Hand-over note, after a visit to a repair works for paper mills and quarry drives.

Their fitters warm large rolling bearings so that they slip onto the shaft. Today they use an oil bath, which is slow, dirty and a fire risk. They want a bearing induction heater for the bench, and our dealers expect to sell about 400 a year. It is a middle-priced workshop tool: it must last, but nobody pays for show.

**The work**
- Bearings up to 250 kg. Bores run from 70 mm, mostly 110 mm and up, to 500 mm; outside diameters go up to 700 mm.
- Rings bored 160 mm or more come in on a crane sling and must be heated lying flat. Their section is up to 220 mm radially and 220 mm high.
- The heaviest ring must go from 20 to 110 °C within 30 minutes. With 110 °C set, it must never pass 125 °C.
- Hubs and couplings sometimes go to 200 °C.
- Residual magnetism afterwards: under 2 A/cm.

**The place**
- 400 V, 50 Hz, two phases and earth, on a 32 A fuse. No cooling water or compressed air.
- A level, non-magnetic bench. Closed up, and without cords and loose accessories, the heater may take 800 × 320 mm and stand 500 mm high.
- Two people carry it between bays: 100 kg at most.

**The user**
- One fitter loads it. No movement may need more than 100 N by hand.
- He wants to set and start it from at least 1 m away.

**The maker** is a coil-winding and machine shop with a sand foundry next door. Long pieces don't fit its tumbler and have to be deburred by brush. Anything as long as the whole machine must wait for its one portal mill.

## Design

**The ring is the secondary**

A mains-frequency transformer does this job if the bearing itself is the secondary, one shorted turn. 250 kg of steel through 90 K takes 250 × 460 × 90 = 10.4 MJ, or 5.8 kW over 30 minutes. I take 25 A at 400 V, 10 kVA, which leaves room for a poor power factor and stays under the 32 A fuse. I size the structure for 300 kg.

The winding could sit round the core's bottom limb, under the table. A coil of this thickness there lifts everything by about 63 mm, which uses up the 500 mm of height, and flux leaks across the window between coil and ring. So the coil stands on one leg, in the open, and a large ring lies flat round it.

That makes its diameter critical. A 70 mm square leg is 99 mm across corners. The former is 100 bore and 104 outside, the winding reaches 131, and a glass sleeve ends at 140. A 160 mm bore drops over it. The window is 250 mm from leg to sleeve and 255 mm high, so the legs' axes are 355 mm apart.

An 80 mm core would measure 113 mm across corners and no longer pass a 110 mm bore. At 70 mm, yoke and guide rails together pass 100 mm. For 70 mm bores there is a loose 40 mm yoke, 57 mm across corners, stored behind one arm. It has a third of the section, so the control must hold the voltage back and small rings get less power.

With 264 turns the flux density is 400 / (4.44 × 50 × 264 × 0.0047 m²) = 1.45 T, which suits M400-50A sheet. The 5 × 2 mm strip carries 2.5 A/mm² and loses about 110 W. There is no cooling, so the copper stores it: 8.7 kg takes 3.4 kJ/K, and 27 minutes on a 300 kg ring add 52 K, or nearly 60 K as the warming copper's resistance rises. The insulation is class F, and a 130 °C switch inside the former ends a longer run.

**Opening the loop**

The top yoke weighs 16 kg. Lifted off by hand it takes 158 N, which the 100 N limit rules out. A yoke swinging on a pin over the bare leg sweeps almost 400 mm to one side, and 0.1 mm of play in a 50 mm bearing becomes 0.7 mm at the far pole, enough to scrape the ground face. I let it slide back over the electrics instead, 440 mm, until its front end is behind the window.

Two C45 rails, bolted to the yoke, run on four 6000 bearings in cast cheeks on the bare leg. Fully open, the slide's 180 N hangs 182 mm behind the rear rollers, which are 85 mm from the front pair. The front pair holds down 180 × 182 / 85 = 385 N and the rear pair carries 565 N, or 283 N each: little for a 6000. The core alone holds the machine down with 90 N·m about the rear feet, against 33 N·m.

Shut, the yoke must lie on both poles, not on its rollers. A 2.5 mm dip in each rail's upper lip frees the front rollers for that. The rails fall 0.54° toward the handle, so the yoke rises as it opens. Eccentric axles set the height, and a shim behind each acetal guide plate takes up the tolerance of the lamination stacks. A ball plunger brakes the slide everywhere and drops into a vee at both ends.

The handle passes 25 mm over the coil cap's rim, as ISO 13854 asks for a finger. With the rim 5 mm higher, the gap would be 20 mm, which clears a 16 mm finger but falls short of that.

**No second shorted turn**

Each turn of the winding has 1.5 V, and any closed metal loop round the core would take a huge current from it. This rule shapes half the machine. The base is an open trough with no metal across the window. The bars between the rails are glass laminate. Bolts through the core run in glass sleeves. The deck has no screw under the work: that end lies on two pins in blind slots and is clamped by the coil's sleeve.

**Carrying the ring**

The deck is 8 mm PPS-GF40, good for 230 °C, and a laminate bearer passes its load to the core's bottom limb. A 700 mm ring needs support far outside that. A fixed table would break the 320 mm width, so two arms lie along the base and swing out 125°, their tips then about 480 mm from the centre line. Each stands on the bench at both ends, which takes most of the work's weight off the hinge. With half of 300 kg in the middle of the 396 mm between its glides, an arm sees 146 N·m. Counting only 70 mm of its 5 mm wall, that is 36 MPa. The top plates are stainless, which is non-magnetic and takes the hot work.

**Making it**

At 400 a year a sand pattern pays and a die-casting tool doesn't. Base, cheeks and arms are A356, base and cheeks with 1 to 1.5° of draft; the arms' ends and pads still need theirs; seats, holes and the rails' channels are machined. The base has to wait for the portal mill. Hood, cover and chassis are laser-cut and bent. Cores are bonded stacks with ground pole faces. Coil parts are sawn from wound tube and pultruded strip or cut from laminate. Only the hand control's ABS shells get an injection mould. Cheeks, hinge lugs and shims are tumbled; rails, hood and arm plates are brushed.

I buy the rollers, plunger, latches, feet, carrying handle, breaker, thyristor module, transformers, switches, sockets, cords and thermocouple.

**Control**

Thyristors ramp the current up, and at the set value down to zero, which demagnetises the ring. A magnetic probe presses a small copper shoe on the inner ring with about 4 N. If a thermal switch opens, or current flows without firing, the board trips the breaker and opens both phases. The heat sink, at about 1.5 K/W, runs 36 K over the air with the module's 24 W.

**Order of assembly**

Feet, hinge bushes and carrying grip go into the base, then the core with clamps and staves. The coil comes down over the staves and is wedged tight. Deck, seal, sleeve and cap follow, then chassis, electrics, hood and cover. The slide is laid on the poles, shims are picked, and the cheeks are bolted on with their rollers in the tracks. With the yoke flat on both poles the eccentrics are set and locked. Arms, hand control and probe come last.

**Against the hand-over note**

- 250 kg: not shown yet. The arms bend at 36 MPa with 300 kg, against about 80 MPa yield as cast, but their twist has to be worked out; the deck under a ring set down by crane is to be tested.
- Bores from 70 and 110 mm: met, with 57 mm across the small yoke and 100 mm over yoke and rails.
- 160 mm and over lying flat: met, the sleeve is 140 mm.
- Section 220 × 220 mm: met, 250 × 255 mm.
- 500 mm bores and 700 mm outside: met with the arms out, 480 mm from the centre line against the ring's 350 mm.
- 110 °C within 30 minutes: to be tested. I expect 7.6 kW in the steel, or about 23 minutes.
- Never over 125 °C: to be tested. The probe lags by 1 to 3 s; if it drops off, the control must stop the heating, which isn't in the model yet.
- 200 °C work: to be tested. The deck is good for 230 °C, but a 250 kg hub takes 45 minutes. That warms the winding by about 105 K, almost to its 130 °C switch, and the coil stands inside the hot ring. The works must tell us their heaviest hub.
- Under 2 A/cm: to be tested.
- Supply: met, 25 A behind a 30 A breaker. No water or air: met.
- 800 × 320 × 500 mm: met, 726 × 292 × 438 mm over handle and cable gland.
- 100 kg: met, 86 kg with both yokes.
- 100 N by hand: to be tested. I estimate 75 N out of the shut detent.
- 1 m away: met, the cord's coil, 0.34 m when closed, stretches about threefold and its straight ends add 0.37 m, 1.4 m in all.
- Middle price: not costed; the parts must be priced before release.
- Must last: not shown; wear of poles, guide plates and detent is to be tested.

Weak spots I accept: the open slide needs 350 mm of free space behind the carrying handle. The coil cap's rim stands 4 mm over the ground pole, and shields it less from a ring on the sling than one 5 mm higher. The winding is for intermittent duty; how closely heavy rings follow one another has to be asked. Shims and eccentrics are set by hand on every machine.

One hazard stays open. The gap under the handle protects only the hand that holds it: the rails' ends pass 10 mm over the rim and the yoke closes on the pole. Instructions to keep the other hand off the cap aren't enough; the slide needs a finger guard there.

design.py (build123d, millimetres) builds the pieces and their assembly, and ends with product, the parts list, where each made piece names the folder of its shop programs. Its other words: bodies: what moves as one, the first standing still; joins: how the copies of a body hold; joints: a tree, each at 0 in the pose drawn; after: joints that move first; holds_by: the pair that keeps a setting, or hand, or load; loose: taken away before the rest moves; flexible: thin and springy; stops: copies that meet at the end of a range; couples: gears, screws, belts and cables; followers: pushed along until they touch; order: each copy with the way it comes from, and how far; show: about six seconds of the product at work; in_place: wound, tied or threaded where it sits; carries: the load of its use; yearly: how many are made in a year; spec: the ratings, loads, sizes and flows of such a product; tools: tool points with their payload; harnesses: wires and cables with their ends, holds and runs, cut to length. Part 1 of 4:

FILE: design.py
"""Bearing induction heater with a sliding yoke, for bearings to 300 kg."""

from math import acos, asin, atan2, copysign, cos, degrees, hypot, pi, radians, sin, tan

from build123d import *


# x = 0 is the axis of the bare leg. Castings, core, deck, slide and hood share that origin. "Near" is the -y side.
NEAR, FAR = -1, 1
SIDES = (NEAR, FAR)
UP, DOWN, FRONT, REAR = (0, 0, 1), (0, 0, -1), (1, 0, 0), (-1, 0, 0)
ON_PLANE = (Align.CENTER, Align.CENTER, Align.MIN)
UNDER_PLANE = (Align.CENTER, Align.CENTER, Align.MAX)
CLEARANCE = {3: 3.4, 4: 4.5, 5: 5.5, 6: 6.6, 8: 9}
PITCH = {3: 0.5, 4: 0.7, 5: 0.8, 6: 1, 8: 1.25, 12: 1.75}
COUNTERSINK = 2.24  # ISO 10642 head, in diameters
COARSE = {4: 5, 5: 6, 8: 10}  # clearance holes in bent sheet
CLINCH_HOLE, STUD_HOLE, STANDOFF_HOLE = 5.4, 5, 4.2  # self-clinching M4 nut, M5 stud and M3 standoff

# Levels
BASE_BOTTOM, KNEE, BASE_TOP, DECK_TOP = 20, 30, 97, 105
LEAN = 10.5  # of the arms' and the hood's sides
SLOPE = tan(radians(LEAN))
DRAFT, OUTER_DRAFT, CAST_FILLET, SMALL_FILLET, CAST_EDGE = 1.5, 1, 3, 2, 1.5
EDGE_BREAK, SHEET_BREAK = 0.4, 0.3  # on milled and laser-cut edges that a hand meets
BRUSH_R = 0.2  # the round that the deburring brush leaves on a milled edge

# Magnetic circuit
LEG = 70
WINDOW_W, WINDOW_H = 250, 255
SLEEVE_D = 140
COIL_X = LEG / 2 + WINDOW_W + SLEEVE_D / 2
POLE_Z = DECK_TOP + WINDOW_H
CORE_BOTTOM = 26
YOKE_LENGTH = 430
YOKE_LEAD_IN = (5, 1.5)
INSERT_D, INSERT_LENGTH, INSERT_PLAY = 12, 20, 0.1
SMALL_YOKE, SMALL_YOKE_LENGTH, SMALL_YOKE_MITRE = 40, 400, (40, 25)
SMALL_YOKE_AT = (202, -98.5, 31)

# Core clamps
CLAMP_X0, CLAMP_X1, CLAMP_Z = 30, 325, 40
CLAMP_H, CLAMP_W, CLAMP_T, LINER_T = 50, 30, 5, 1
CLAMP_MIDDLE = (CLAMP_X0 + CLAMP_X1) / 2
CLAMP_FACE = LEG / 2 + LINER_T + CLAMP_T
BOLT_SLEEVE = (11, 8.4, 2 * CLAMP_FACE - 1)
CORE_BOLT_X, CORE_BOLT_Z, CORE_BOLT_HOLE = (42.5, 132.5, 222.5, 312.5), CORE_BOTTOM + LEG / 2, 11.5
CLAMP_SCREW_X, CLAMP_SCREW_Y, CLAMP_FOOT_HOLE = (70, COIL_X / 2, 285), 56, 10
CLAMP_SCREWS = [(x, side * CLAMP_SCREW_Y) for x in CLAMP_SCREW_X for side in SIDES]
WASHER_T = 1.6
CORE_TAB_Z, CORE_TAB_T, CORE_TAB_FOOT, CORE_TAB_NECK = 44, 2, 22, 10
CORE_TAB_W, CORE_TAB_REACH, CORE_TAB_STUD = 16, 28, 19
BOND_POST_X = -116
BEARER = (COIL_X - LEG - 10, LEG - 6, BASE_TOP - CORE_BOTTOM - LEG)

# Coil
SLEEVE_BORE, SEAL_SHEET, SEAL_T = 134, 3, 2.4
CAP_Z, CAP_H, CAP_EDGE = 350, 14, 0.8
CAP_FLOOR, CAP_SPIGOT, CAP_POCKET_W, CAP_POCKET_END, CAP_POCKET_R = 8, 4, 76, 50, 10.5
FORMER_BORE, FORMER_D, WINDING_D, FLANGE_D, FLANGE_T = 100, 104, 131, 133.5, 3
COIL_FOOT_T, COIL_FOOT_EDGE = 16, 0.8  # it stands 5.6 up into the sleeve
FORMER_H, SLEEVE_H, FLANGE_BORE = CAP_Z - CAP_SPIGOT - BASE_TOP, CAP_Z - DECK_TOP - SEAL_T, FORMER_D + 0.2
WRAP_T = 0.5
WINDING_Z, WINDING_H = BASE_TOP + COIL_FOOT_T, FORMER_H - COIL_FOOT_T - FLANGE_T
# The enclosed winding stores its loss, 110 W cold: it gains under 60 K in the 27 minutes of a 300 kg bearing. Its insulation is class F, 155 C.
TURNS, STRIP, VOLTS, HERTZ, AMPS = 264, (5, 2), 400, 50, 25  # six layers; 1.45 T and 2.5 A/mm2
GLUE_LINE = 0.1
STAVE_W, STAVE_H, STAVE_BACK, STAVE_PLAY, STAVE_LEAD_IN = 30, FORMER_H - 1, LEG / 2 + GLUE_LINE, 0.25, 4
STAVE_R = FORMER_BORE / 2 - STAVE_PLAY
WEDGE_H, WEDGE_TIP, WEDGE_TAPER, WEDGE_RANGE = 224, 4, 1 / 25, 12  # 12 up or down takes up 0.96 of stack and bore either way
WEDGE_RISE, RAMP_FOOT = WEDGE_H * WEDGE_TAPER, FORMER_BORE / 2 - STAVE_BACK - WEDGE_TIP + WEDGE_RANGE * WEDGE_TAPER
CAP_SCREW_R, CAP_THREAD = 42.5, (4, 13.5)
LEAD_R, LEAD_ANGLES, LEAD_HOLE = 59, (240, 255), 8
COIL_SWITCH, COIL_SWITCH_ANGLE, COIL_SWITCH_Z = (4, 8, 20), 116, 280  # inside the former, where the winding is hottest

# Slide
RAIL_X0, RAIL_X1, RAIL_H, RAIL_T, RAIL_WEB, TRACK = -115, 464, 35, 11, 5.5, 26.4  # yoke and rails pass a bore of 100
TRACK_Y, TRACK_Z = LEG / 2 + RAIL_WEB, 397
YOKE_SCREWS = [(x, TRACK_Z) for x in (0, COIL_X / 2, COIL_X)]
BAR_D, BAR_THREAD = 20, (5, 15)
BAR_INSET = 12
HANDLE_AT, TAIL_AT = (RAIL_X1 - BAR_INSET, TRACK_Z + 7), (RAIL_X0 + BAR_INSET, TRACK_Z)
ROLLER_BORE, ROLLER_D, ROLLER_W, ROLLER_Y = 10, 26, 8, TRACK_Y + 1  # bearing 6000
ROLLER_X = (-80, 5)  # the front pair carries the rails and the rear pair holds them down; past 260 of travel they change roles
ROLLER_MIDDLE, ROLLER_STEP = sum(ROLLER_X) / 2, 0.4  # the rear pair stands so much higher
ROLLERS = [(x, TRACK_Z - end * ROLLER_STEP / 2) for x, end in zip(ROLLER_X, SIDES)]
# The rails fall toward the handle. The level yoke thus rises as it opens, and passes the coil pole's edge 0.7 clear.
RAIL_FALL = degrees(asin((ROLLER_STEP + TRACK - ROLLER_D) / (ROLLER_X[1] - ROLLER_X[0])))
ON_RAILS = Pos(ROLLER_MIDDLE, 0, TRACK_Z) * Rot(0, RAIL_FALL, 0) * Pos(-ROLLER_MIDDLE, 0, -TRACK_Z)
YOKE_WAY = tuple(-Plane(ON_RAILS).x_dir)
YOKE_HOLES = [(hole.X, hole.Z) for hole in ((ON_RAILS * Pos(x, 0, z)).position for x, z in YOKE_SCREWS)]
DIP_X1, DIP_RAMP, DIP_DEPTH, DIP_R = 43, 13, 2.5, 12
DIP_X0 = -12
END_PLATE_W, END_PLATE_H, END_PLATE_T = 14, 36, 4
END_PLATE_Y = LEG / 2 + RAIL_T - END_PLATE_W / 2
END_PAD_H, END_PAD_T = 24, 6
TRAVEL = RAIL_X1 - END_PAD_T - ROLLER_X[1] - ROLLER_D / 2
BUFFER_D, BUFFER_BORE, BUFFER_SHEET = 20, 8.6, 5

# Cheeks
CHEEK_T, CHEEK_BOTTOM, CHEEK_NECK = 15, 170, 329
HEAD_T, HEAD_X0, HEAD_X1, HEAD_Z0, HEAD_Z1 = 32, -99, 13.5, 361, 438
CHANNEL_Y, CHANNEL_Z0, CHANNEL_Z1 = 51.25, 375, 427
YOKE_ROOM, YOKE_ROOM_Z = 1.5, POLE_Z - 2
CHEEK_BOLT_Z, CHEEK_BOLT_SEAT, CHEEK_BOLT_BORE = (194, 327), 40, 15.5
LEG_SLEEVE, CHEEK_BOLT_HOLE, CHEEK_WASHER = (10, 8.4, LEG / 2 + CHEEK_BOLT_SEAT - 1), 10.2, (15, 8.4, WASHER_T)
CHEEK_PINS, CHEEK_PIN_D, CHEEK_PIN_LENGTH = ((-25, 350), (25, 350)), 5, 20  # flush outside, so that they bridge few sheets
AXLE_D, AXLE_LENGTH, AXLE_COLLAR_D = 8, 13, 13
AXLE_COLLAR = CHANNEL_Y - ROLLER_Y - ROLLER_W
AXLE_SHANK, AXLE_SEAT, AXLE_SLOT = AXLE_D - 0.03, ROLLER_BORE + 0.01, (1.5, 2)
ECCENTRIC = 1  # drawn in the middle of its range
AXLES = [(x - ECCENTRIC, z) for x, z in ROLLERS]
AXLE_LOCK, AXLE_LOCK_Y, AXLE_LOCK_WAYS = (5, 12), 58, (REAR, FRONT)  # set screws in the head's ends
GUIDE_X0, GUIDE_X1, GUIDE_H, GUIDE_T, SHIM_T = -97, 19, 38, 4, 1
GUIDE_Y = CHANNEL_Y - SHIM_T - GUIDE_T
GUIDE_SCREW_X, GUIDE_THREAD = (-52, -23), (4, 9)

# Detent in the far cheek: it brakes the slide with 19 N everywhere, and holds it shut or open with 55 N
DETENT_AT = (ROLLER_MIDDLE, TRACK_Z + 5)  # its ball crosses the flush heads of the rail's screws beside their sockets
DETENT_D, DETENT_LENGTH, DETENT_BALL, DETENT_STROKE = 12, 22, 8, 2.5
DETENT_Y, DETENT_HOLE = TRACK_Y + 0.8, DETENT_D + 1
VEE_ANGLE, VEE_DEPTH, VEE_LENGTH = 120, 1.5, 6
VEES = [(DETENT_AT[0] + travel, DETENT_AT[1]) for travel in (0, TRAVEL)]
BALL_Y = TRACK_Y - VEE_DEPTH + DETENT_BALL / 2 / sin(radians(VEE_ANGLE / 2))
BALL_IN = DETENT_Y + DETENT_BALL / 2 - BALL_Y  # what is left of its stroke in a vee

# Base
BASE_X0, BASE_X1, BASE_HALF, BASE_WALL, BASE_FLOOR = -150.5, 450, 76, 6, 4.5
NOSE_X, BAY_X1, BAY_TOP, BAY_RAMP = 405, -54, 86, 20
NOSE = ((BASE_BOTTOM, 550, 38), (KNEE, 563.5, 46.5), (BASE_TOP, 551.5, 37.5))  # height, x + |y| of the corner face, knuckle radius
NOSE_SLOPE = (NOSE[1][1] - NOSE[2][1]) / (BASE_TOP - KNEE)
NOTCH_HALF, NOTCH_R = 41, 13
HORN_TIP, LAND = NOSE[1][1] - NOTCH_HALF, 1  # a knife edge is cut back to a land
WALL_FOOT = BASE_HALF - (KNEE - BASE_BOTTOM) * tan(radians(OUTER_DRAFT))
FLOOR_Z, TROUGH_X0, TROUGH_HALF = BASE_BOTTOM + BASE_FLOOR, BASE_X0 + 8, BASE_HALF - BASE_WALL
HORN_X1, TROUGH_R, PAST_WALL = 477, 9, BASE_HALF + 6
CORE_PAD, PAD_SLOPE, SPOT_FACE = (20, LEG - 10), 60, 22
LEDGE_W, LEDGE_R, LEDGE_Y, LEDGE_TOP, SEAT_Y = 26, 6, 44, CLAMP_Z + 2, LEG / 2 + LINER_T + CLAMP_W + 1
POST_D, POST_STOCK, RIB_T, RIB_X, PILLAR_W, PILLAR_Y = 13, 2, 4.5, 404, 18, 54
PIER_X, PIER_Y0, PIER_Y1 = -43, 13, 37  # under the deck's rear edge
BLOCK_X1, BLOCK_REACH = BASE_X0 + 24, 9  # round the handle's screws
INLET_D, INLET_PITCH = 10, 14  # for air, beside the trough and in its floor
INLETS = [*[(-132 + INLET_PITCH * k, side * 89) for k in range(3) for side in SIDES],
          *[(-100 + INLET_PITCH * k, INLET_PITCH * row) for k in range(2) for row in range(-4, 5)]]
GRIP_AT, GRIP_D, GRIP_PIN, GRIP_PIN_LENGTH = (493, 61), 25, 12, 100
GRIP_HOLE, GRIP_LENGTH = GRIP_PIN + 0.1, 2 * NOTCH_HALF - 0.5
GRIP_HOLE_END, GRIP_MOUTH_Y, GRIP_PLUG_D = -GRIP_PIN_LENGTH / 2 - 1, GRIP_PIN_LENGTH / 2 + 1, 16
GRIP_MOUTH_D, GRIP_PLUG_LENGTH = GRIP_PLUG_D + 0.1, NOSE[1][1] - (GRIP_AT[1] - KNEE) * NOSE_SLOPE - GRIP_AT[0] - GRIP_MOUTH_Y
FLOOR_HALF, FLOOR_TUCK = 134, 13  # the hood's floor
FIN_X0, FIN_X1, FIN_KNEE, FIN_TOP, FIN_INSET, FIN_STOCK = -44, -39, 55, 90, 7, 3
HOOD_SEAT_Y, HOOD_SEAT_R = BASE_HALF + 3, 10  # from here outward floor and fins are milled
CRADLES, CRADLE_REACH, CRADLE_BOTTOM, CRADLE_LIP, CRADLE_PLAY = ((-5, 40), (275, 320)), 126, 26, 35.5, 2.2
REAR_FEET, FRONT_FEET = [(-80, side * 95) for side in SIDES], [(RIB_X, side * 59) for side in SIDES]
FOOT_PAD_D, FOOT_SEAT = 18, BASE_BOTTOM - 2
FOOT, GLIDE, LOW_GLIDE = (30, 11, 8, 18), (16, 13, 6, 14), (16, 8, 6, 20)  # across, high, thread and its length
JAM_NUT = {6: (10, 3), 8: (13, 4)}  # ISO 4035
DECK_X0, DECK_CORNER, DECK_NOTCH = -44, 544, 466  # the corner is x + |y|
DECK_COIL_HOLE = FLANGE_D + 1
DECK_SCREWS = [(0, side * 50) for side in SIDES]
DECK_PINS, DECK_PIN_D, DECK_PIN_LENGTH, DECK_PIN_DEPTH = [(RIB_X, side * 61) for side in SIDES], 5, 12, 8.5
DECK_SLOT, DECK_SLOT_DEPTH = (8, DECK_PIN_D + 0.6), 4.5  # the deck grows with the work's heat

# Support arms
ARM_X0, ARM_X1, ARM_HALF, ARM_BOTTOM, ARM_TUCK, ARM_WALL = -42, 415, 131, 19, 135.5, 5
ARM_INNER, ARM_SOLE_Z, ARM_FLANGE_Z, ARM_FLANGE_X1, ARM_RIM = 79, 24, 93, 394, 2.5
ARM_TOP = DECK_TOP - 1  # hot work lies on the plate, clear of the rim's powder coat
ARM_RELIEF_Y, ARM_RELIEF_R = ARM_HALF - ARM_RIM - 0.5, 5.5
ARM_PADS, ARM_PAD_Z, ARM_END_WALL, ARM_HEEL = ((-37, -12), (335, 383)), 29, (6, 30), 7
PIVOT_X, PIVOT_Y, PIVOT_D, PIVOT_EYE = 434, 92, 12, 15.7
BUSH_D, BUSH_LENGTH, BUSH_FLANGE, BUSH_FLANGE_T, WAVE_GAP = 16, 15, 24, 4, 0.6
BUSH_RECESS, BUSH_SEAT = BUSH_FLANGE + 2, ARM_BOTTOM + WAVE_GAP + BUSH_FLANGE_T
PLATE_T, LUG_T, LUG_X0 = 4, 5, 340
ARM_SEAT = DECK_TOP - PLATE_T
PIN_D, PIN_LENGTH, PIN_THREAD, BUSH_PRESS = PIVOT_D - 0.15, DECK_TOP - ARM_BOTTOM, (5, 14), 0.09
PIN_HEAD, PIN_SOCKET = 15, (4, 3)
PIN_SPIGOT, LUG_EYE, PIVOT_WASHER = (9.5, LUG_T - 0.5), 9.7, (15, 5.3, 1.2)
PLATE_SCREWS = ((3, 99), (353, 99))
LUG_SCREWS = ((351, 96), (366, 119))
TIP_GLIDE, HINGE_GLIDE = (-24.5, 98), (372, 98)  # open or shut, an arm stands on the bench at both ends
PLATE_THREAD, SOLE_THREAD = 10, 12
ARM_SWING = 125
LATCH_X, LATCH_Z, LATCH_HOLE, LATCH_BOLT_DEPTH, LATCH_TRAVEL = -14, 52, (40.4, 22.4), 14, 6
LATCH_POCKET, LATCH_HOLE_R = (34, 19), 3.2

# Hood
HOOD_T, HOOD_BEND = 1.5, 1.5
HOOD_X0, HOOD_X1, HOOD_TOP_X, HOOD_KNEE, HOOD_TOP, HOOD_HALF = -152, -45, -124, 164, 303, 84
HOOD_TOP_FLANGE, HOOD_FOOT_FLANGE, HOOD_FOOT_HOLE, HOOD_RELIEFS = 48, 100, 6.5, (9, 3.5)
HOOD_GATE = ((BASE_HALF + 2, BASE_TOP + 1.5), (HOOD_SEAT_Y + HOOD_SEAT_R, FIN_TOP + 2))  # over the base's walls and the fins' roots
TOP_SCREWS = [(-114, side * 58) for side in SIDES]
HOOD_SCREWS = [(x, side * 109) for x in (-135, -62) for side in SIDES]
SWITCH_X, SWITCH_Z, SWITCH_HOLE, SWITCH_PITCH, ROCKER_TILT, ROCKER_DEPTH = -93, 115, (35, 18), 42, 8, 1.5
CARRY_Z, CARRY_PITCH, CARRY_REACH = 72, 117, 52
REMOTE_SOCKET, PROBE_SOCKET = (HOOD_X0, 70, 118), (HOOD_X0, -66, 138)
GLAND_X, GLAND_Z, GLAND_THREAD, MAINS_D = -112, 122, 25, 14
OUTLET_X, OUTLET_Z, OUTLET, OUTLETS, OUTLET_PITCH = -88, 240, (56, 4), 12, 8  # for air
HOOD_STUDS, COVER_STUD = [(HOOD_X1, side * 117, 58) for side in SIDES], (HOOD_X0, -98, 60)  # earth studs

# Electrics
CHASSIS_X, CHASSIS_X0, CHASSIS_Z, CHASSIS_TOP, CHASSIS_T = -53, -138, 70, 292, 3
CHASSIS_HALF, SHELF_HALF, SHOULDER_Z, CHASSIS_GAP, CHASSIS_BEND = 98, 45, 112, 8, 4
CHASSIS_TIES, TIE_SLOT, TIE_BRIDGE = ((88, 122), (88, 184), (79, 228)), (7, 3), 8
SHELF_Z = CHASSIS_Z + CHASSIS_T
CHASSIS_SCREWS = [(x, side * y) for x, y in ((-129, 26), (-69, 37)) for side in SIDES]
SINK_Y, SINK_Z, SINK_LENGTH, SINK_H, SINK_BACK, SINK_FOOT, SINK_FOOT_W = 7, 166, 74, 42, 7, 3, 14
FINS, FIN_PITCH, FIN_T = 13, 10, 3  # 0.083 m2: about 1.5 K/W for the module's 24 W
FIN_SPAN = (FINS - 1) * FIN_PITCH
SINK_SCREWS = [(side * (FIN_SPAN + SINK_FOOT_W) / 2, end * 25) for side in SIDES for end in SIDES]
MODULE_AT, MODULE_PITCH, MODULE_H, MODULE_TERMINALS = (-5, 10), 80, 30, (18, -8)
GATE_U, GATE_PITCH, TAB_H = -28, 4.6, 8
BLADE_W, BLADE_T = 6.3, 0.8  # flat tab, IEC 61210
LUG_GAP = 1  # under a screw or nut, for a ring terminal
TIE_X, TIE_Z = {NEAR: (88, 200), FAR: (42, 154, 266)}, 80
CUTOUT_AT, CUTOUT_H, CUTOUT_PITCH = (-35, -17), 12, 9
BOARD_Z, BOARD_T, STANDOFF = 247, 1.6, 12
BOARD_CORNERS = [(-70, -41), (94, -41), (79, 41), (-70, 41)]
BOARD_HOLES = [(-65, -36), (-32, -36), (87, -36), (-65, 36), (10, 36), (73, 36)]
BOARD_X = CHASSIS_X + CHASSIS_T - STANDOFF
HEADERS = {"supply": (66, -31.5), "gates": (-18, -33), "probe": (-56, 36.5), "trip": (63.5, 29),  # each one's first pin
           "remote": (-64, 26), "coil switch": (-64, 6), "sink switch": (-64, -5), "current": (-64, -17)}
TERMINAL_Z, TERMINAL_PITCH, TERMINAL_POLES, TERMINAL_ENTRY = 105, 36, 12, 10
SENSOR_AT, SENSOR_PITCH, SENSOR_EYE = (-95, -19), 32, 16
SHELF_TIE = (SENSOR_AT[0], 5)
EARTH_AT, BOND_AT, EARTH_NUT, EARTH_WASHER = (-127, 4), (-86, 30), 4.7, (10, 5.3, 0.6)
COVER_TIES = ((62, 205, 90), (-40, 205, 90), (20, 245, 0))  # y, z and turn
HOOD_TIE_X, HOOD_TIE_Z = -112, (185, 245)

# Remote control: x across, y up, z out of its face, parted at z = 0
REMOTE_AT, REMOTE_TURN, REMOTE_ASIDE = (249, -307, 0), 41, 360
REMOTE_FOOT, REMOTE_HEAD, REMOTE_H = 72.5, 54, 94
REMOTE_FACE, REMOTE_BOLSTER, REMOTE_BACK, REMOTE_WALL = 12, 14, 11, 2.2
FOIL = ((58.5, 2), (43, 83), (45, 90))
FOIL_T, FILTER_T, BOLSTER_LEAN, BOLSTER_FILLET = 0.3, 0.5, 35, 0.8
BOLSTER_RISE, BOLSTER_STEP, BOLSTER_END_R = 1, (49, 46), 15  # the bolsters run on over the top
DISPLAY_Y, DISPLAY_H, DISPLAYS = 70, 17.5, ((-9.25, 39.5), (21.75, 14.5))
DIGITS, CORD_HEADER = (-22.45, -9.25, 3.95, 21.75), (-3, 37)
KEY_Y, KEY_PITCH, KEY_RISE = 29.5, 23, 9
STEP_KEY, MODE_KEY, SIDE_KEY = (8.5, 15), (10.5, 6.5), (10, 6.5)  # half axes
FILTER_Y, FILTER, FILTER_NOTCH, DISPLAY_OPENING = 60, (68, 44), (22, 18), (61, DISPLAY_H + 1.5)
EMBOSS_H, EMBOSS_FLANK = 0.6, 0.4  # of the keys in the foil
LAMPS = ((-29.5, 41), (-15.5, 41), (21.5, 41))
SHELL_SCREWS = [(side * x, y) for x, y in ((61, 10), (47, 82)) for side in SIDES]
REMOTE_BOARD_SCREWS = [(side * x, y) for x, y in ((19, 13), (38, 50)) for side in SIDES]
SWITCH_H, SWITCH_GAP = 11, 0.2
REMOTE_BOARD_Z = REMOTE_FACE + EMBOSS_H - SWITCH_GAP - SWITCH_H
MAGNETS, MAGNET_D, MAGNET_SEAT = ((-28, 42), (28, 42)), 20, 2
SHELL_BOSS, BOARD_BOSS, BOSS_FLOOR, LIP_FILLET, SEAT_FILLET = 5.4, 4.4, 1.6, 0.4, 0.3
SHELL_PILOT, BOARD_PILOT, PIN_DRAFT = 2.2, 1.65, 0.6
LIP_W, LIP_H, LIP_PLAY, RIB, ROOT_FILLET, WELL_D, WELL_FLOOR = 1, 1.5, 0.1, 1.2, 0.6, 6.2, 2.2
RELIEF_H, RELIEF_NECK = 44, 9
CORD_D, CORD_COIL_D, CORD_TURNS = 4.4, 20, 78
CORD_IN = [(-218, 58, 106), (-228, 15, 74), (-216, -45, 56), (-194, -90, 53), (-176, -132, 33), (-145, -171, 15), (-124, -188, 5)]
CORD_SPINE = [(-107, -190, 11), (-78, -230, 11), (-31, -273, 11), (21, -307, 11), (63, -318, 13), (104, -321, 21),
              (147, -322, 40), (178, -321, 65), (204, -322, 101), (217, -320, 135), (225, -319, 165)]
CORD_OUT = [(240, -318, 156), (246, -310, 147)]
PLUG_LENGTH, SOCKET_H, SOCKET_HOLE = 34, 4, 16.2  # M16 shank

# Temperature probe, parked on the hood's end face
PROBE_Y, PROBE_Z, PROBE_D, PROBE_H = 38, 262, 22, 20
PROBE_RIM, PROBE_SHOULDER, PROBE_NECK_D, PROBE_BORE, PROBE_MAGNET = 0.2, (9, 13), 12, 3.2, (18, 8, 5)
SHEATH_D, SHEATH_Z, STEM_D, STEM_Z = 1, 0.2, 3, 9  # the thermocouple's thin end and the stem behind it
TIP_D, TIP_T, TIP_HUB_D, TIP_H, TIP_PROUD = 6, 0.5, 2.5, 2.5, 1  # off the work, the tip stands so far before the magnet
TIP_BORE = SHEATH_D + 0.05  # plated, it still slips onto the sheath; the crimp closes it
COLLAR_D, COLLAR_T, COLLAR_HUB_D, COLLAR_H, COLLAR_BORE = 8.8, 1.5, 5.4, 7, STEM_D + 0.1
SPRING_WIRE, SPRING_D, SPRING_COILS, SPRING_FREE, SPRING_FITTED = 0.6, 7, 4, 13, 9  # 4 N
COLLAR_Z = PROBE_MAGNET[2] + TIP_PROUD
CHAMBER_D, CHAMBER_Z = 9, COLLAR_Z + COLLAR_T + SPRING_FITTED
PROBE_LEAD_D, PROBE_COIL_D, PROBE_TURNS = 3, 12, 28
PROBE_SHANK, PROBE_SOCKET_DEPTH = 20, 14
K_BLADES, K_PITCH, K_LENGTH = (2.4, 3.2), 7.9, 12  # miniature thermocouple connector, EN 50212: the minus blade is the wider
PROBE_IN = [(-202, -58, 138), (-203, -35, 137)]
PROBE_SPINE = [(-198, -15, 142), (-190, 20, 160), (-184, 36, 195), (-180, 38, 235)]


def arm_half(z):
    return ARM_HALF + (DECK_TOP - z) * SLOPE


def hood_half(z):
    return HOOD_HALF + (HOOD_TOP - z) * SLOPE


def flank(side, x, half, z):
    """A plane on a leaning side, its z pointing out."""
    return Plane((x, side * half, z), x_dir=FRONT, z_dir=(0, side, SLOPE))


def at(point, way=UP):
    """The place of a part whose z axis points that way."""
    return Location(Plane(point, x_dir=(0, -1, 0) if way[0] else FRONT, z_dir=way))


def across(side, y, xz):
    """The place of a part that lies across the machine and points out to that side."""
    return at((xz[0], side * y, xz[1]), (0, side, 0))


def round_coil(radius, angle):
    return radius * cos(radians(angle)), radius * sin(radians(angle))


def outline(points):
    """A polygon whose face looks up, whichever way its corners run."""
    points = list(points)
    area = sum(a[0] * b[1] - b[0] * a[1] for a, b in zip(points, points[1:] + points[:1]))
    return Face(Wire.make_polygon(points if area > 0 else points[::-1]))


def both_sides(points):
    """Corners on the +x side, then their mirror images."""
    return [*points, *[(-u, v) for u, v in reversed(points)]]


def tapped_hole(d, depth):
    """What drill and tap take out under z = 0."""
    with BuildPart() as hole:
        Cylinder(d / 2, depth, align=UNDER_PLANE)
        Cylinder((d - PITCH[d]) / 2, depth + 3 * PITCH[d], align=UNDER_PLANE)
    return hole.part


def corners(sketch, *points):
    return [sketch.vertices().sort_by_distance((*p, 0))[0] for p in points]


def creases(part, within):
    """The sharp edges of a part whose middle lies in a region, each with the difference of its two faces' normals."""
    normals = {}
    for face in part.faces():
        for edge in face.edges().filter_by(lambda edge: within(edge @ 0.5)):
            normals.setdefault(edge, []).append(face.normal_at(edge @ 0.5))
    return {edge: (a - b[0]).normalized() for edge, (a, *b) in normals.items() if b and a.get_angle(b[0]) > 25}


def inside_corners(part, within=lambda point: True):
    return [edge for edge, way in creases(part, within).items() if part.is_inside(edge @ 0.5 + way * 0.3)]


def deburred(sheet, thickness, within=lambda point: True):
    """A laser-cut sheet as it leaves the brush, with the edges of both its faces broken."""
    with BuildPart() as part:
        add(sheet)
        chamfer([edge for edge in creases(part.part, within) if not edge.is_closed and abs(edge.length - thickness) > 0.05], SHEET_BREAK)
    return part.part


LATCH_PLANES = {side: flank(side, LATCH_X, arm_half(LATCH_Z), LATCH_Z) for side in SIDES}
CATCHES, CATCH_D = [plane.from_local_coords((FIN_X1 - LATCH_X, 0, -LATCH_BOLT_DEPTH)) for plane in LATCH_PLANES.values()], 10
SWITCH_PLANE = flank(NEAR, SWITCH_X, hood_half(SWITCH_Z), SWITCH_Z)
GLAND_PLANE = flank(FAR, GLAND_X, hood_half(GLAND_Z), GLAND_Z)
SINK_PLANE = Plane(at((CHASSIS_X, SINK_Y, SINK_Z), REAR))
TERMINAL_PLANE = Plane((CHASSIS_X, 0, TERMINAL_Z), x_dir=UP, z_dir=REAR)  # its screws face the cover
REMOTE_PLANE = Plane(Pos(REMOTE_AT) * Rot(0, 0, REMOTE_TURN) * Rot(90, 0, 0))
COVER_SLOPE = (HOOD_TOP_X - HOOD_X0) / (HOOD_TOP - HOOD_KNEE)
BOARD_PLANE = Plane(at((BOARD_X, 0, BOARD_Z), REAR))
MODULE_PLANE = Plane(Location(SINK_PLANE) * Pos(*MODULE_AT, SINK_H))
HOOD_TIES = [flank(NEAR, HOOD_TIE_X, hood_half(z), z) for z in HOOD_TIE_Z]


def on_cover(y, z):
    """A plane on the cover's leaning face, its z pointing out."""
    return Plane(at((HOOD_X0 + (z - HOOD_KNEE) * COVER_SLOPE, y, z), (-1, 0, COVER_SLOPE)))


PROBE_PLANE = on_cover(PROBE_Y, PROBE_Z)


# ---------------------------------------------------------------- magnetic circuit

def make_u_core():
    """Bonded strips of 0.5 mm, interleaved at the corners; both poles are ground in one setting."""
    with BuildPart() as core:
        with BuildSketch(Plane.XZ):
            with Locations((-LEG / 2, CORE_BOTTOM)):
                Rectangle(COIL_X + LEG, POLE_Z - CORE_BOTTOM, align=Align.MIN)
            with Locations((LEG / 2, CORE_BOTTOM + LEG)):
                Rectangle(COIL_X - LEG, POLE_Z, align=Align.MIN, mode=Mode.SUBTRACT)
            with Locations(*[(x, CORE_BOLT_Z) for x in CORE_BOLT_X], *[(0, z) for z in CHEEK_BOLT_Z]):
                Circle(CORE_BOLT_HOLE / 2, mode=Mode.SUBTRACT)
            with Locations(*CHEEK_PINS):
                Circle(CHEEK_PIN_D / 2, mode=Mode.SUBTRACT)
        extrude(amount=LEG / 2, both=True)
    return core.part


def make_sliding_yoke():
    """For bores from 100 mm. Shallow ramps lead its ground underside onto the greased poles."""
    half, (run, rise) = YOKE_LENGTH / 2, YOKE_LEAD_IN
    with BuildPart() as yoke:
        with BuildSketch(Plane.XZ):
            with Locations((COIL_X / 2, POLE_Z)):
                add(outline(both_sides([(half - run, 0), (half, rise), (half, LEG)])))
            with Locations(YOKE_HOLES):
                Circle(INSERT_D / 2, mode=Mode.SUBTRACT)
        extrude(amount=LEG / 2, both=True)
    return yoke.part


def make_small_yoke():
    """For bores from 60 mm; it is stored behind the near arm. Its mitred end goes under the open slide's handle, onto the bare pole."""
    half, (run, drop) = SMALL_YOKE_LENGTH / 2, SMALL_YOKE_MITRE
    with BuildPart() as yoke:
        with BuildSketch(Plane.XZ):
            add(outline([(-half, 0), (half, 0), (half, SMALL_YOKE - drop), (half - run, SMALL_YOKE), (-half, SMALL_YOKE)]))
        extrude(amount=SMALL_YOKE / 2, both=True)
    return yoke.part


def make_yoke_insert():
    """Bonded in from each side, so that no screw passes through the laminations."""
    with BuildPart() as insert:
        Cylinder((INSERT_D - INSERT_PLAY) / 2, INSERT_LENGTH, align=UNDER_PLANE)
        chamfer(insert.edges().filter_by(GeomType.CIRCLE), 0.5)
        Hole(3)
    return insert.part


def make_core_clamp():
    """Angle 50 x 30 x 5, from the middle of its heel."""
    with BuildPart() as clamp:
        with BuildSketch(Plane.YZ):
            Rectangle(CLAMP_W, CLAMP_T, align=Align.MIN)
            Rectangle(CLAMP_T, CLAMP_H, align=Align.MIN)
        extrude(amount=CLAMP_X1 - CLAMP_MIDDLE, both=True)
        with Locations([across(FAR, CLAMP_T, (x - CLAMP_MIDDLE, CORE_BOLT_Z - CLAMP_Z)) for x in CORE_BOLT_X]):
            Hole(CORE_BOLT_HOLE / 2)
        with Locations([(x - CLAMP_MIDDLE, CLAMP_SCREW_Y - LEG / 2 - LINER_T) for x in CLAMP_SCREW_X]):
            Hole(CLAMP_FOOT_HOLE / 2)
    return clamp.part


def make_core_liner():
    with BuildPart() as liner:
        with BuildSketch():
            Rectangle(CLAMP_X1 - CLAMP_X0 + 6, LEG - 6)
            with Locations([(x - CLAMP_MIDDLE, 0) for x in CORE_BOLT_X]):
                Circle(CORE_BOLT_HOLE / 2, mode=Mode.SUBTRACT)
        extrude(amount=LINER_T)
    return liner.part


def ring(outside, bore, height):
    with BuildPart() as part:
        Cylinder(outside / 2, height, align=ON_PLANE)
        Hole(bore / 2)
    return part.part


def make_bolt_sleeve():
    return ring(*BOLT_SLEEVE)


def make_leg_sleeve():
    """Keeps a cheek bolt off the sheets and the near cheek, so that it closes no turn with the core's earth tab."""
    return ring(*LEG_SLEEVE)


def make_core_tab():
    """Earths the insulated core. One seam along its foot, at x = 0, joins every sheet; a single seam encloses no flux."""
    with BuildPart() as tab:
        section = folded([(-CORE_TAB_REACH, 0), (0, 0), (0, CORE_TAB_FOOT)], CORE_TAB_T, CORE_TAB_T)
        extrude(Plane.XZ * section, amount=LEG / 2, both=True)
        with BuildSketch(Plane.YZ) as end_view:
            add(outline(both_sides([(CORE_TAB_W / 2, -CORE_TAB_NECK), (CORE_TAB_W / 2, CORE_TAB_NECK), (LEG / 2, CORE_TAB_NECK), (LEG / 2, CORE_TAB_FOOT)])))
            fillet(end_view.vertices().group_by(Axis.Y)[1], 2)
        extrude(amount=-CORE_TAB_REACH, mode=Mode.INTERSECT)
        fillet(tab.edges().filter_by(Axis.Z).group_by(Axis.X)[0], 3)
        with Locations((-CORE_TAB_STUD, 0)):
            Hole(STUD_HOLE / 2)
    return tab.part


def make_deck_bearer():
    """Passes the workpiece's weight from the deck to the core's bottom limb."""
    with BuildPart() as bearer:
        with BuildSketch():
            RectangleRounded(*BEARER[:2], 3)
        extrude(amount=BEARER[2])
    return bearer.part


# ---------------------------------------------------------------- coil

def make_coil_former():
    """Its unbroken wall also parts the winding from the thermal switch and its low-voltage leads."""
    return ring(FORMER_D, FORMER_BORE, FORMER_H)


def make_winding():
    return ring(WINDING_D, FORMER_D, WINDING_H)


def make_coil_wrap():
    """Glass cloth over the last layer, varnished with the winding."""
    return ring(WINDING_D + 2 * WRAP_T, WINDING_D, WINDING_H)


def make_coil_flange():
    return ring(FLANGE_D, FLANGE_BORE, FLANGE_T)


def make_coil_foot():
    """The lower flange, which passes the leads. It is the sleeve's spigot: a knock goes through it to the leg, past the winding."""
    with BuildPart() as foot:
        Cylinder(FLANGE_D / 2, COIL_FOOT_T, align=ON_PLANE)
        chamfer(foot.edges().sort_by(Axis.Z)[-1], COIL_FOOT_EDGE)
        Hole(FLANGE_BORE / 2)
        with Locations([round_coil(LEAD_R, angle) for angle in LEAD_ANGLES]):
            Hole(LEAD_HOLE / 2)
    return foot.part


def stave_section():
    """A crowned strip between the leg and the former's bore, about the coil's axis."""
    with BuildSketch() as section:
        Circle(STAVE_R)
        with Locations((STAVE_BACK, 0)):
            Rectangle(LEG, STAVE_W, align=(Align.MIN, Align.CENTER), mode=Mode.INTERSECT)
    return section.sketch


def make_coil_stave():
    """Bonded to the sheets' cut edges, before and behind the leg. The coil slides over the two, and the cap, screwed to them, clamps it."""
    with BuildPart() as stave:
        extrude(stave_section(), amount=STAVE_H)
        split(bisect_by=Plane((STAVE_R - STAVE_LEAD_IN, 0, STAVE_H), z_dir=(1, 0, 1)), keep=Keep.BOTTOM)
        with Locations((CAP_SCREW_R, 0, STAVE_H)):
            add(tapped_hole(*CAP_THREAD), mode=Mode.SUBTRACT)
    return stave.part


def make_wedge_ramp():
    """Bonded to the stack's outer sheet by its back, x = 0. The coil passes over it freely."""
    with BuildPart() as ramp:
        with BuildSketch(Plane.XZ):
            add(outline([(0, 0), (RAMP_FOOT, 0), (RAMP_FOOT - WEDGE_RISE, WEDGE_H), (0, WEDGE_H)]))
        extrude(amount=STAVE_W / 2, both=True)
    return ramp.part


def make_coil_wedge():
    """Tapped down its ramp until the coil is tight, whatever the stack's thickness, and locked with varnish. A screw in its head draws it out."""
    with BuildPart() as wedge:
        extrude(stave_section(), amount=WEDGE_H)
        split(bisect_by=Plane((STAVE_R - WEDGE_TIP, 0, 0), z_dir=(1, 0, WEDGE_TAPER)))
        with Locations((CAP_SCREW_R, 0, WEDGE_H)):
            add(tapped_hole(*CAP_THREAD), mode=Mode.SUBTRACT)
    return wedge.part


def make_coil_sleeve():
    """Centred by the coil's foot and by the cap, with 1 mm of air round the wrap."""
    return ring(SLEEVE_D, SLEEVE_BORE, SLEEVE_H)


def make_sleeve_seal():
    """The sleeve squeezes it by a fifth."""
    return ring(SLEEVE_D + 2, SLEEVE_BORE, SEAL_SHEET)


def make_coil_cap():
    """The yoke's end runs into its pocket, where the pole stands 2 mm proud. The handle passes 25 mm over the rim."""
    with BuildPart() as cap:
        Cylinder(SLEEVE_D / 2, CAP_H, align=ON_PLANE)
        Cylinder(FLANGE_D / 2, CAP_SPIGOT, align=UNDER_PLANE)
        rims = cap.edges().filter_by(GeomType.CIRCLE).sort_by(Axis.Z)
        chamfer([rims[0], rims[-1]], CAP_EDGE)
        extrude(Pos(0, 0, CAP_FLOOR) * cap_pocket(), amount=CAP_H, mode=Mode.SUBTRACT)
        with Locations((0, 0, CAP_FLOOR)), PolarLocations(CAP_SCREW_R, 2):
            CounterSinkHole(CLEARANCE[4] / 2, 4 * COUNTERSINK / 2, counter_sink_angle=90)
        extrude(leg_opening(), amount=CAP_H, both=True, mode=Mode.SUBTRACT)
    return cap.part


def cap_pocket():
    return plan(-SLEEVE_D / 2 - 8, CAP_POCKET_END, -CAP_POCKET_W / 2, CAP_POCKET_W / 2, CAP_POCKET_R)


def leg_opening():
    """A routed square with reliefs for the leg's corners."""
    with BuildSketch() as opening:
        Rectangle(LEG + 1, LEG + 1)
        with GridLocations(LEG - 3, LEG - 3, 2, 2):
            Circle(3.2)
    return opening.sketch


# ---------------------------------------------------------------- slide

def cheek_casting():
    """The near hand, drafted from its flat back."""
    back = Plane.XZ.offset(LEG / 2)
    with BuildPart() as part:
        with BuildSketch(back) as plate:
            foot = [(-LEG / 2, CHEEK_BOTTOM), (LEG / 2, CHEEK_BOTTOM)]
            add(outline([*foot, (LEG / 2, CHANNEL_Z0 - 1), (HEAD_X0 + 6, CHANNEL_Z0 - 1), (HEAD_X0 + 6, HEAD_Z0 + 1), (-LEG / 2, CHEEK_NECK)]))
            fillet(corners(plate, *foot, (-LEG / 2, CHEEK_NECK), (LEG / 2, CHANNEL_Z0)), 8)
        extrude(amount=CHEEK_T, taper=DRAFT)
        fillet(part.faces().sort_by(Axis.Y)[0].edges(), 2)
        with BuildPart() as head:
            with BuildSketch(back) as block:
                add(outline([(HEAD_X0, HEAD_Z0), (LEG / 2 + 2, HEAD_Z0), (HEAD_X1, HEAD_Z1), (HEAD_X0, HEAD_Z1)]))
                fillet(corners(block, (LEG / 2, HEAD_Z0), (HEAD_X1, HEAD_Z1), (HEAD_X0, HEAD_Z1)), 3.5)
                fillet(corners(block, (HEAD_X0, HEAD_Z0)), 6)
            extrude(amount=HEAD_T, taper=DRAFT)
            fillet(head.faces().sort_by(Axis.Y)[0].edges(), 2)
        fillet(inside_corners(part.part), 2)
    return part.part


def axle_locks(side):
    """The line of each set screw, from its axle's middle outward."""
    return [at((x, side * AXLE_LOCK_Y, z), way) for (x, z), way in zip(AXLES, AXLE_LOCK_WAYS)]


def cheek(side):
    """The channel for the rail is milled from the solid. The bare back, bolted to bare sheet, and two spring pins earth it to the core."""
    with BuildPart() as part:
        add(cheek_casting())
        with BuildSketch(Plane.YZ):
            with Locations((-CHANNEL_Y, CHANNEL_Z0)):
                Rectangle(CHANNEL_Y, CHANNEL_Z1 - CHANNEL_Z0, align=Align.MIN)
            with Locations((-LEG / 2 - YOKE_ROOM, YOKE_ROOM_Z)):  # the yoke passes clear
                Rectangle(LEG / 2, 2 * LEG, align=Align.MIN)
        extrude(amount=2 * LEG, both=True, mode=Mode.SUBTRACT)
        with Locations([across(NEAR, 0, xz) for xz in AXLES]):
            Hole(AXLE_D / 2)
        with Locations(axle_locks(NEAR)):
            Cylinder(AXLE_LOCK[0] / 2, HEAD_T, align=ON_PLANE, mode=Mode.SUBTRACT)
        with Locations([across(NEAR, 0, xz) for xz in CHEEK_PINS]):
            Hole(CHEEK_PIN_D / 2)
        with Locations([across(FAR, -CHANNEL_Y, (x, TRACK_Z)) for x in GUIDE_SCREW_X]):
            add(tapped_hole(*GUIDE_THREAD), mode=Mode.SUBTRACT)
        with Locations([across(NEAR, LEG / 2 + CHEEK_T, (0, z)) for z in CHEEK_BOLT_Z]):
            if side == NEAR:
                CounterBoreHole(CHEEK_BOLT_HOLE / 2, CHEEK_BOLT_BORE / 2, LEG / 2 + CHEEK_T - CHEEK_BOLT_SEAT)
            else:
                Hole(4)
        if side == FAR:
            with Locations(across(NEAR, 0, DETENT_AT)):
                Hole(DETENT_D / 2)
            mirror(about=Plane.XZ, mode=Mode.REPLACE)
    return part.part


def make_near_cheek():
    return cheek(NEAR)


def make_far_cheek():
    return cheek(FAR)


def rail_dip():
    lip = TRACK_Z + TRACK / 2
    with BuildSketch() as dip:
        crest = [(x, lip + DIP_DEPTH) for x in (DIP_X0, DIP_X1)]
        add(outline([(DIP_X0 - DIP_RAMP, lip), *crest, (DIP_X1 + DIP_RAMP, lip)]))
        fillet(corners(dip, *crest), DIP_R)
    return dip.sketch


def detent_vee():
    """What a pointed cutter takes out under z = 0. It runs across the track, so that the ball neither lifts the slide nor holds it down."""
    half = VEE_DEPTH * tan(radians(VEE_ANGLE / 2))
    with BuildPart() as vee:
        extrude(Plane.XZ * outline([(-half, 0), (half, 0), (0, -VEE_DEPTH)]), amount=VEE_LENGTH / 2, both=True)
        with GridLocations(0, VEE_LENGTH, 1, 2):
            Cone(0, half, VEE_DEPTH, align=UNDER_PLANE)
    return vee.part


def rail(side):
    """A flat bar with a track for the rollers. A dip in the upper lip frees the front roller, so that the shut yoke lies on the poles."""
    with BuildPart() as part:
        with BuildSketch(Plane.YZ.offset(RAIL_X0)):
            with Locations((-LEG / 2 - RAIL_T / 2, TRACK_Z)):
                Rectangle(RAIL_T, RAIL_H)
            with Locations((-TRACK_Y - RAIL_T / 2, TRACK_Z)):
                Rectangle(RAIL_T, TRACK, mode=Mode.SUBTRACT)
        extrude(amount=RAIL_X1 - RAIL_X0)
        extrude(Plane.XZ.offset(TRACK_Y) * rail_dip(), amount=RAIL_T, mode=Mode.SUBTRACT)
        fillet(list(creases(part.part, lambda point: point.X < RAIL_X1 - 1 and abs(point.Y + TRACK_Y) > 0.1 or point.X < RAIL_X0 + 1)), BRUSH_R)
        for d, places in ((6, YOKE_SCREWS), (5, [HANDLE_AT])):
            with Locations([across(NEAR, TRACK_Y, xz) for xz in places]):
                CounterSinkHole(CLEARANCE[d] / 2, d * COUNTERSINK / 2, counter_sink_angle=90)
        with Locations(across(NEAR, TRACK_Y, TAIL_AT)):
            Hole(CLEARANCE[5] / 2)
        if side == FAR:
            with Locations([across(NEAR, TRACK_Y, xz) for xz in VEES]):
                add(detent_vee(), mode=Mode.SUBTRACT)
            mirror(about=Plane.XZ, mode=Mode.REPLACE)
    return part.part


def make_near_rail():
    return rail(NEAR)


def make_far_rail():
    return rail(FAR)


def make_rail_end_plate():
    """Closes a track at the handle; it is TIG-welded to the web and both lips."""
    with BuildPart() as plate:
        with BuildSketch():
            RectangleRounded(END_PLATE_W, END_PLATE_H, 1)
        extrude(amount=END_PLATE_T)
    return plate.part


def make_end_pad():
    """Meets the front roller when the yoke is fully open."""
    with BuildPart() as pad:
        Box(END_PAD_T, END_PAD_H, BUFFER_SHEET, align=ON_PLANE)
    return pad.part


def make_cross_bar():
    """Handle and tail bar. They insulate, so that the rails form no shorted turn."""
    with BuildPart() as bar:
        Cylinder(BAR_D / 2, LEG)
        chamfer(bar.edges().filter_by(GeomType.CIRCLE), 0.5)
        with Locations(at((0, 0, LEG / 2)), at((0, 0, -LEG / 2), DOWN)):
            add(tapped_hole(*BAR_THREAD), mode=Mode.SUBTRACT)
    return bar.part

def make_roller_axle():
    """An eccentric, turned by its slot and locked by a set screw. With the yoke flat on both poles, the rear rollers are set
    just free of the lower lips; the front ones are then set for the lift."""
    with BuildPart() as axle:
        Cylinder(AXLE_SEAT / 2, ROLLER_W, align=ON_PLANE)  # shaft seat 6000, k6
        with Locations((0, 0, ROLLER_W)):
            Cylinder(AXLE_COLLAR_D / 2, AXLE_COLLAR, align=ON_PLANE)
        with Locations((-ECCENTRIC, 0, ROLLER_W + AXLE_COLLAR)):
            Cylinder(AXLE_SHANK / 2, AXLE_LENGTH, align=ON_PLANE)
        rims = axle.edges().filter_by(GeomType.CIRCLE).sort_by(Axis.Z)
        chamfer([rims[0], rims[-1]], 0.6)
        with Locations((0, 0, ROLLER_W + AXLE_COLLAR + AXLE_LENGTH)):
            Box(AXLE_COLLAR_D, *AXLE_SLOT, align=UNDER_PLANE, mode=Mode.SUBTRACT)
    return axle.part


def guide_outline():
    """About the track's middle, with a fork round each roller."""
    with BuildSketch() as sketch:
        add(plan(GUIDE_X0, GUIDE_X1, -GUIDE_H / 2, GUIDE_H / 2, 2))
        with Locations([(x + way * ROLLER_D / 2, 0) for x, way in zip(ROLLER_X, SIDES)]):
            SlotCenterToCenter(ROLLER_D, ROLLER_D + 2 * ECCENTRIC + 1, mode=Mode.SUBTRACT)
    return sketch.sketch


def make_guide_shim():
    """Picked from 0.2 to 1.8 thick, to suit the stacks of leg and yoke, so that the rails have 0.15 to 0.3 of play a side."""
    with BuildPart() as shim:
        extrude(guide_outline(), amount=SHIM_T)
        with Locations([(x, 0) for x in GUIDE_SCREW_X]):
            Hole(CLEARANCE[4] / 2)
        with Locations((DETENT_AT[0], TRACK_Z - DETENT_AT[1])):
            Hole(DETENT_HOLE / 2)
    return shim.part


def guide_plate(side):
    """Lines the channel and guides the rail's edges."""
    with BuildPart() as plate:
        extrude(across(NEAR, GUIDE_Y, (0, TRACK_Z)) * guide_outline(), amount=GUIDE_T)
        with Locations([across(FAR, -GUIDE_Y, (x, TRACK_Z)) for x in GUIDE_SCREW_X]):
            CounterSinkHole(CLEARANCE[4] / 2, 4 * COUNTERSINK / 2, counter_sink_angle=90)
        if side == FAR:
            with Locations(across(NEAR, 0, DETENT_AT)):
                Hole(DETENT_HOLE / 2)
            mirror(about=Plane.XZ, mode=Mode.REPLACE)
    return plate.part


def make_near_guide_plate():
    return guide_plate(NEAR)


def make_far_guide_plate():
    return guide_plate(FAR)


def make_stop_buffer():
    """Bonded round the head of a tail screw; it meets the rear roller when the yoke is shut."""
    return ring(BUFFER_D, BUFFER_BORE, BUFFER_SHEET)


# ---------------------------------------------------------------- base and deck

def drafted(plan, top, bottom=BASE_BOTTOM):
    """A part of the base casting: its plan at the parting, drafted up to that height and down to the underside."""
    with BuildPart(mode=Mode.PRIVATE) as part:
        parting = (Plane.XY.offset(KNEE) * plan).face()
        extrude(parting, amount=top - KNEE, taper=OUTER_DRAFT)
        extrude(-parting, amount=KNEE - bottom, taper=OUTER_DRAFT)
    return part.part


def plan(x0, x1, y0, y1, radius=3):
    with BuildSketch() as sketch:
        with Locations(((x0 + x1) / 2, (y0 + y1) / 2)):
            RectangleRounded(abs(x1 - x0), abs(y1 - y0), radius)
    return sketch.sketch


def nose():
    """Two corner faces at 45 degrees that run into the arms' conical knuckles."""
    with BuildPart() as part:
        for side in SIDES:
            with BuildSketch(Plane.XZ.offset(-side * PIVOT_Y)):
                add(outline([(PIVOT_X, BASE_BOTTOM), *[(PIVOT_X + r, z) for z, _, r in NOSE], (PIVOT_X, BASE_TOP)]))
            revolve(axis=Axis((PIVOT_X, side * PIVOT_Y, 0), UP))
        with Locations((NOSE_X - 5, 0, BASE_BOTTOM)):
            Box(LEG, 2 * PIVOT_Y, BASE_TOP - BASE_BOTTOM, align=(Align.MIN, Align.CENTER, Align.MIN))
        with Locations((PIVOT_X + 5, 0, BASE_BOTTOM)):
            Box(2 * LEG, 4 * PIVOT_Y, BASE_TOP - BASE_BOTTOM, align=(Align.MIN, Align.CENTER, Align.MIN))
        sections = []
        for z, reach, _ in NOSE:
            x0 = NOSE_X + abs(z - KNEE) * tan(radians(DRAFT))
            sections.append(Pos(0, 0, z) * outline([(x0, x0 - reach), (reach - 30, -30), (reach - 30, 30), (x0, reach - x0)]))
        loft(sections, ruled=True, mode=Mode.INTERSECT)
        fillet(part.faces().sort_by(Axis.Z)[-1].edges().filter_by(lambda edge: edge.center().X > NOSE_X + 5), 1.5)
    return part.part


def on_floor(plan, top):
    """A rib, ledge or post that stands on the trough's floor, drafted up to that height."""
    with BuildPart(mode=Mode.PRIVATE) as part:
        extrude((Pos(0, 0, FLOOR_Z - 1) * plan).face(), amount=top - FLOOR_Z + 1, taper=DRAFT)
        fillet(part.edges().group_by(Axis.Z)[-1], CAST_EDGE)
    return part.part


def spread(top):
    """How much wider, a side, the draft makes a feature of that height at the floor."""
    return (top - FLOOR_Z) * tan(radians(DRAFT))


def post(x, y, top, wall=None):
    """A screw post, with a web to that point of the wall."""
    with BuildSketch(mode=Mode.PRIVATE) as foot:
        with Locations((x, y)):
            Circle(POST_D / 2 + spread(top))
        if wall:
            SlotArc(Edge.make_line((x, y), wall), RIB_T + 2 * spread(top))
            fillet(foot.vertices().sort_by_distance((Vector(x, y) + (Vector(wall) - (x, y)).normalized() * POST_D / 2))[:2], CAST_FILLET)
    return on_floor(foot.sketch, top)


def cross_rib(x, top, y0, y1):
    half = RIB_T / 2 + spread(top)
    return on_floor(plan(x - half, x + half, y0, y1, half - 0.2), top)


def rib_plan():
    """The tall rib widens to a pillar at each wall."""
    web, pillar = RIB_T / 2 + spread(BASE_TOP), PILLAR_W / 2
    far_end = [(web, PILLAR_Y - pillar), (pillar, PILLAR_Y), (pillar, PAST_WALL)]
    with BuildSketch() as rib:
        with Locations((RIB_X, 0)):
            add(outline(both_sides([*[(x, -y) for x, y in reversed(far_end)], *far_end])))
        fillet(rib.vertices(), LEDGE_R)
    return rib.sketch


def trough_plan():
    """It runs on into both horns, and leaves two blocks for the handle's screws."""
    end, horn, block = BASE_X1 - BASE_WALL, NOTCH_HALF + BASE_WALL, CARRY_PITCH / 2 - BLOCK_REACH
    edge = [((TROUGH_X0, block), LEDGE_R), ((BLOCK_X1, block), LEDGE_R), ((BLOCK_X1, TROUGH_HALF), TROUGH_R),
            ((HORN_X1, TROUGH_HALF), TROUGH_R), ((HORN_X1, horn), TROUGH_R), ((end, horn), NOTCH_R + BASE_WALL)]
    with BuildSketch() as opening:
        add(outline([*[corner for corner, _ in edge], *[(x, -y) for (x, y), _ in reversed(edge)]]))
        for (x, y), radius in edge:
            fillet(corners(opening, (x, y), (x, -y)), radius)
    return opening.sketch


def trough():
    """The rooms before and behind the tall rib."""
    through = BASE_TOP + 2 * CAST_EDGE
    with BuildPart() as room:
        with BuildSketch(Plane(at((0, 0, BASE_TOP), DOWN))):
            add(trough_plan())
        extrude(amount=BASE_TOP - FLOOR_Z, taper=DRAFT)
        with BuildPart(mode=Mode.SUBTRACT):
            # ledges for the core's clamps; the rib carries the coil, and its pillars take the front feet and the deck's pins
            for x, y in CLAMP_SCREWS:
                add(on_floor(plan(x - LEDGE_W / 2, x + LEDGE_W / 2, copysign(LEDGE_Y, y), copysign(PAST_WALL, y), LEDGE_R), LEDGE_TOP))
            add(on_floor(rib_plan(), through))
            for side in SIDES:  # the core's earth tab stands between these two
                add(cross_rib(PIER_X, through, side * PIER_Y0, side * PIER_Y1))
            for x, y in DECK_SCREWS:  # they stand free: the looms pass behind them
                add(post(x, y, through))
            for x, y in CHASSIS_SCREWS:
                add(post(x, y, CHASSIS_Z + POST_STOCK, (BASE_X0, y) if x < BLOCK_X1 else None))
            add(post(BOND_POST_X, 0, CLAMP_Z + POST_STOCK))
    return [bay.fillet(CAST_FILLET, list(creases(bay, lambda point: point.Z < BASE_TOP - 1))) for bay in room.solids()]
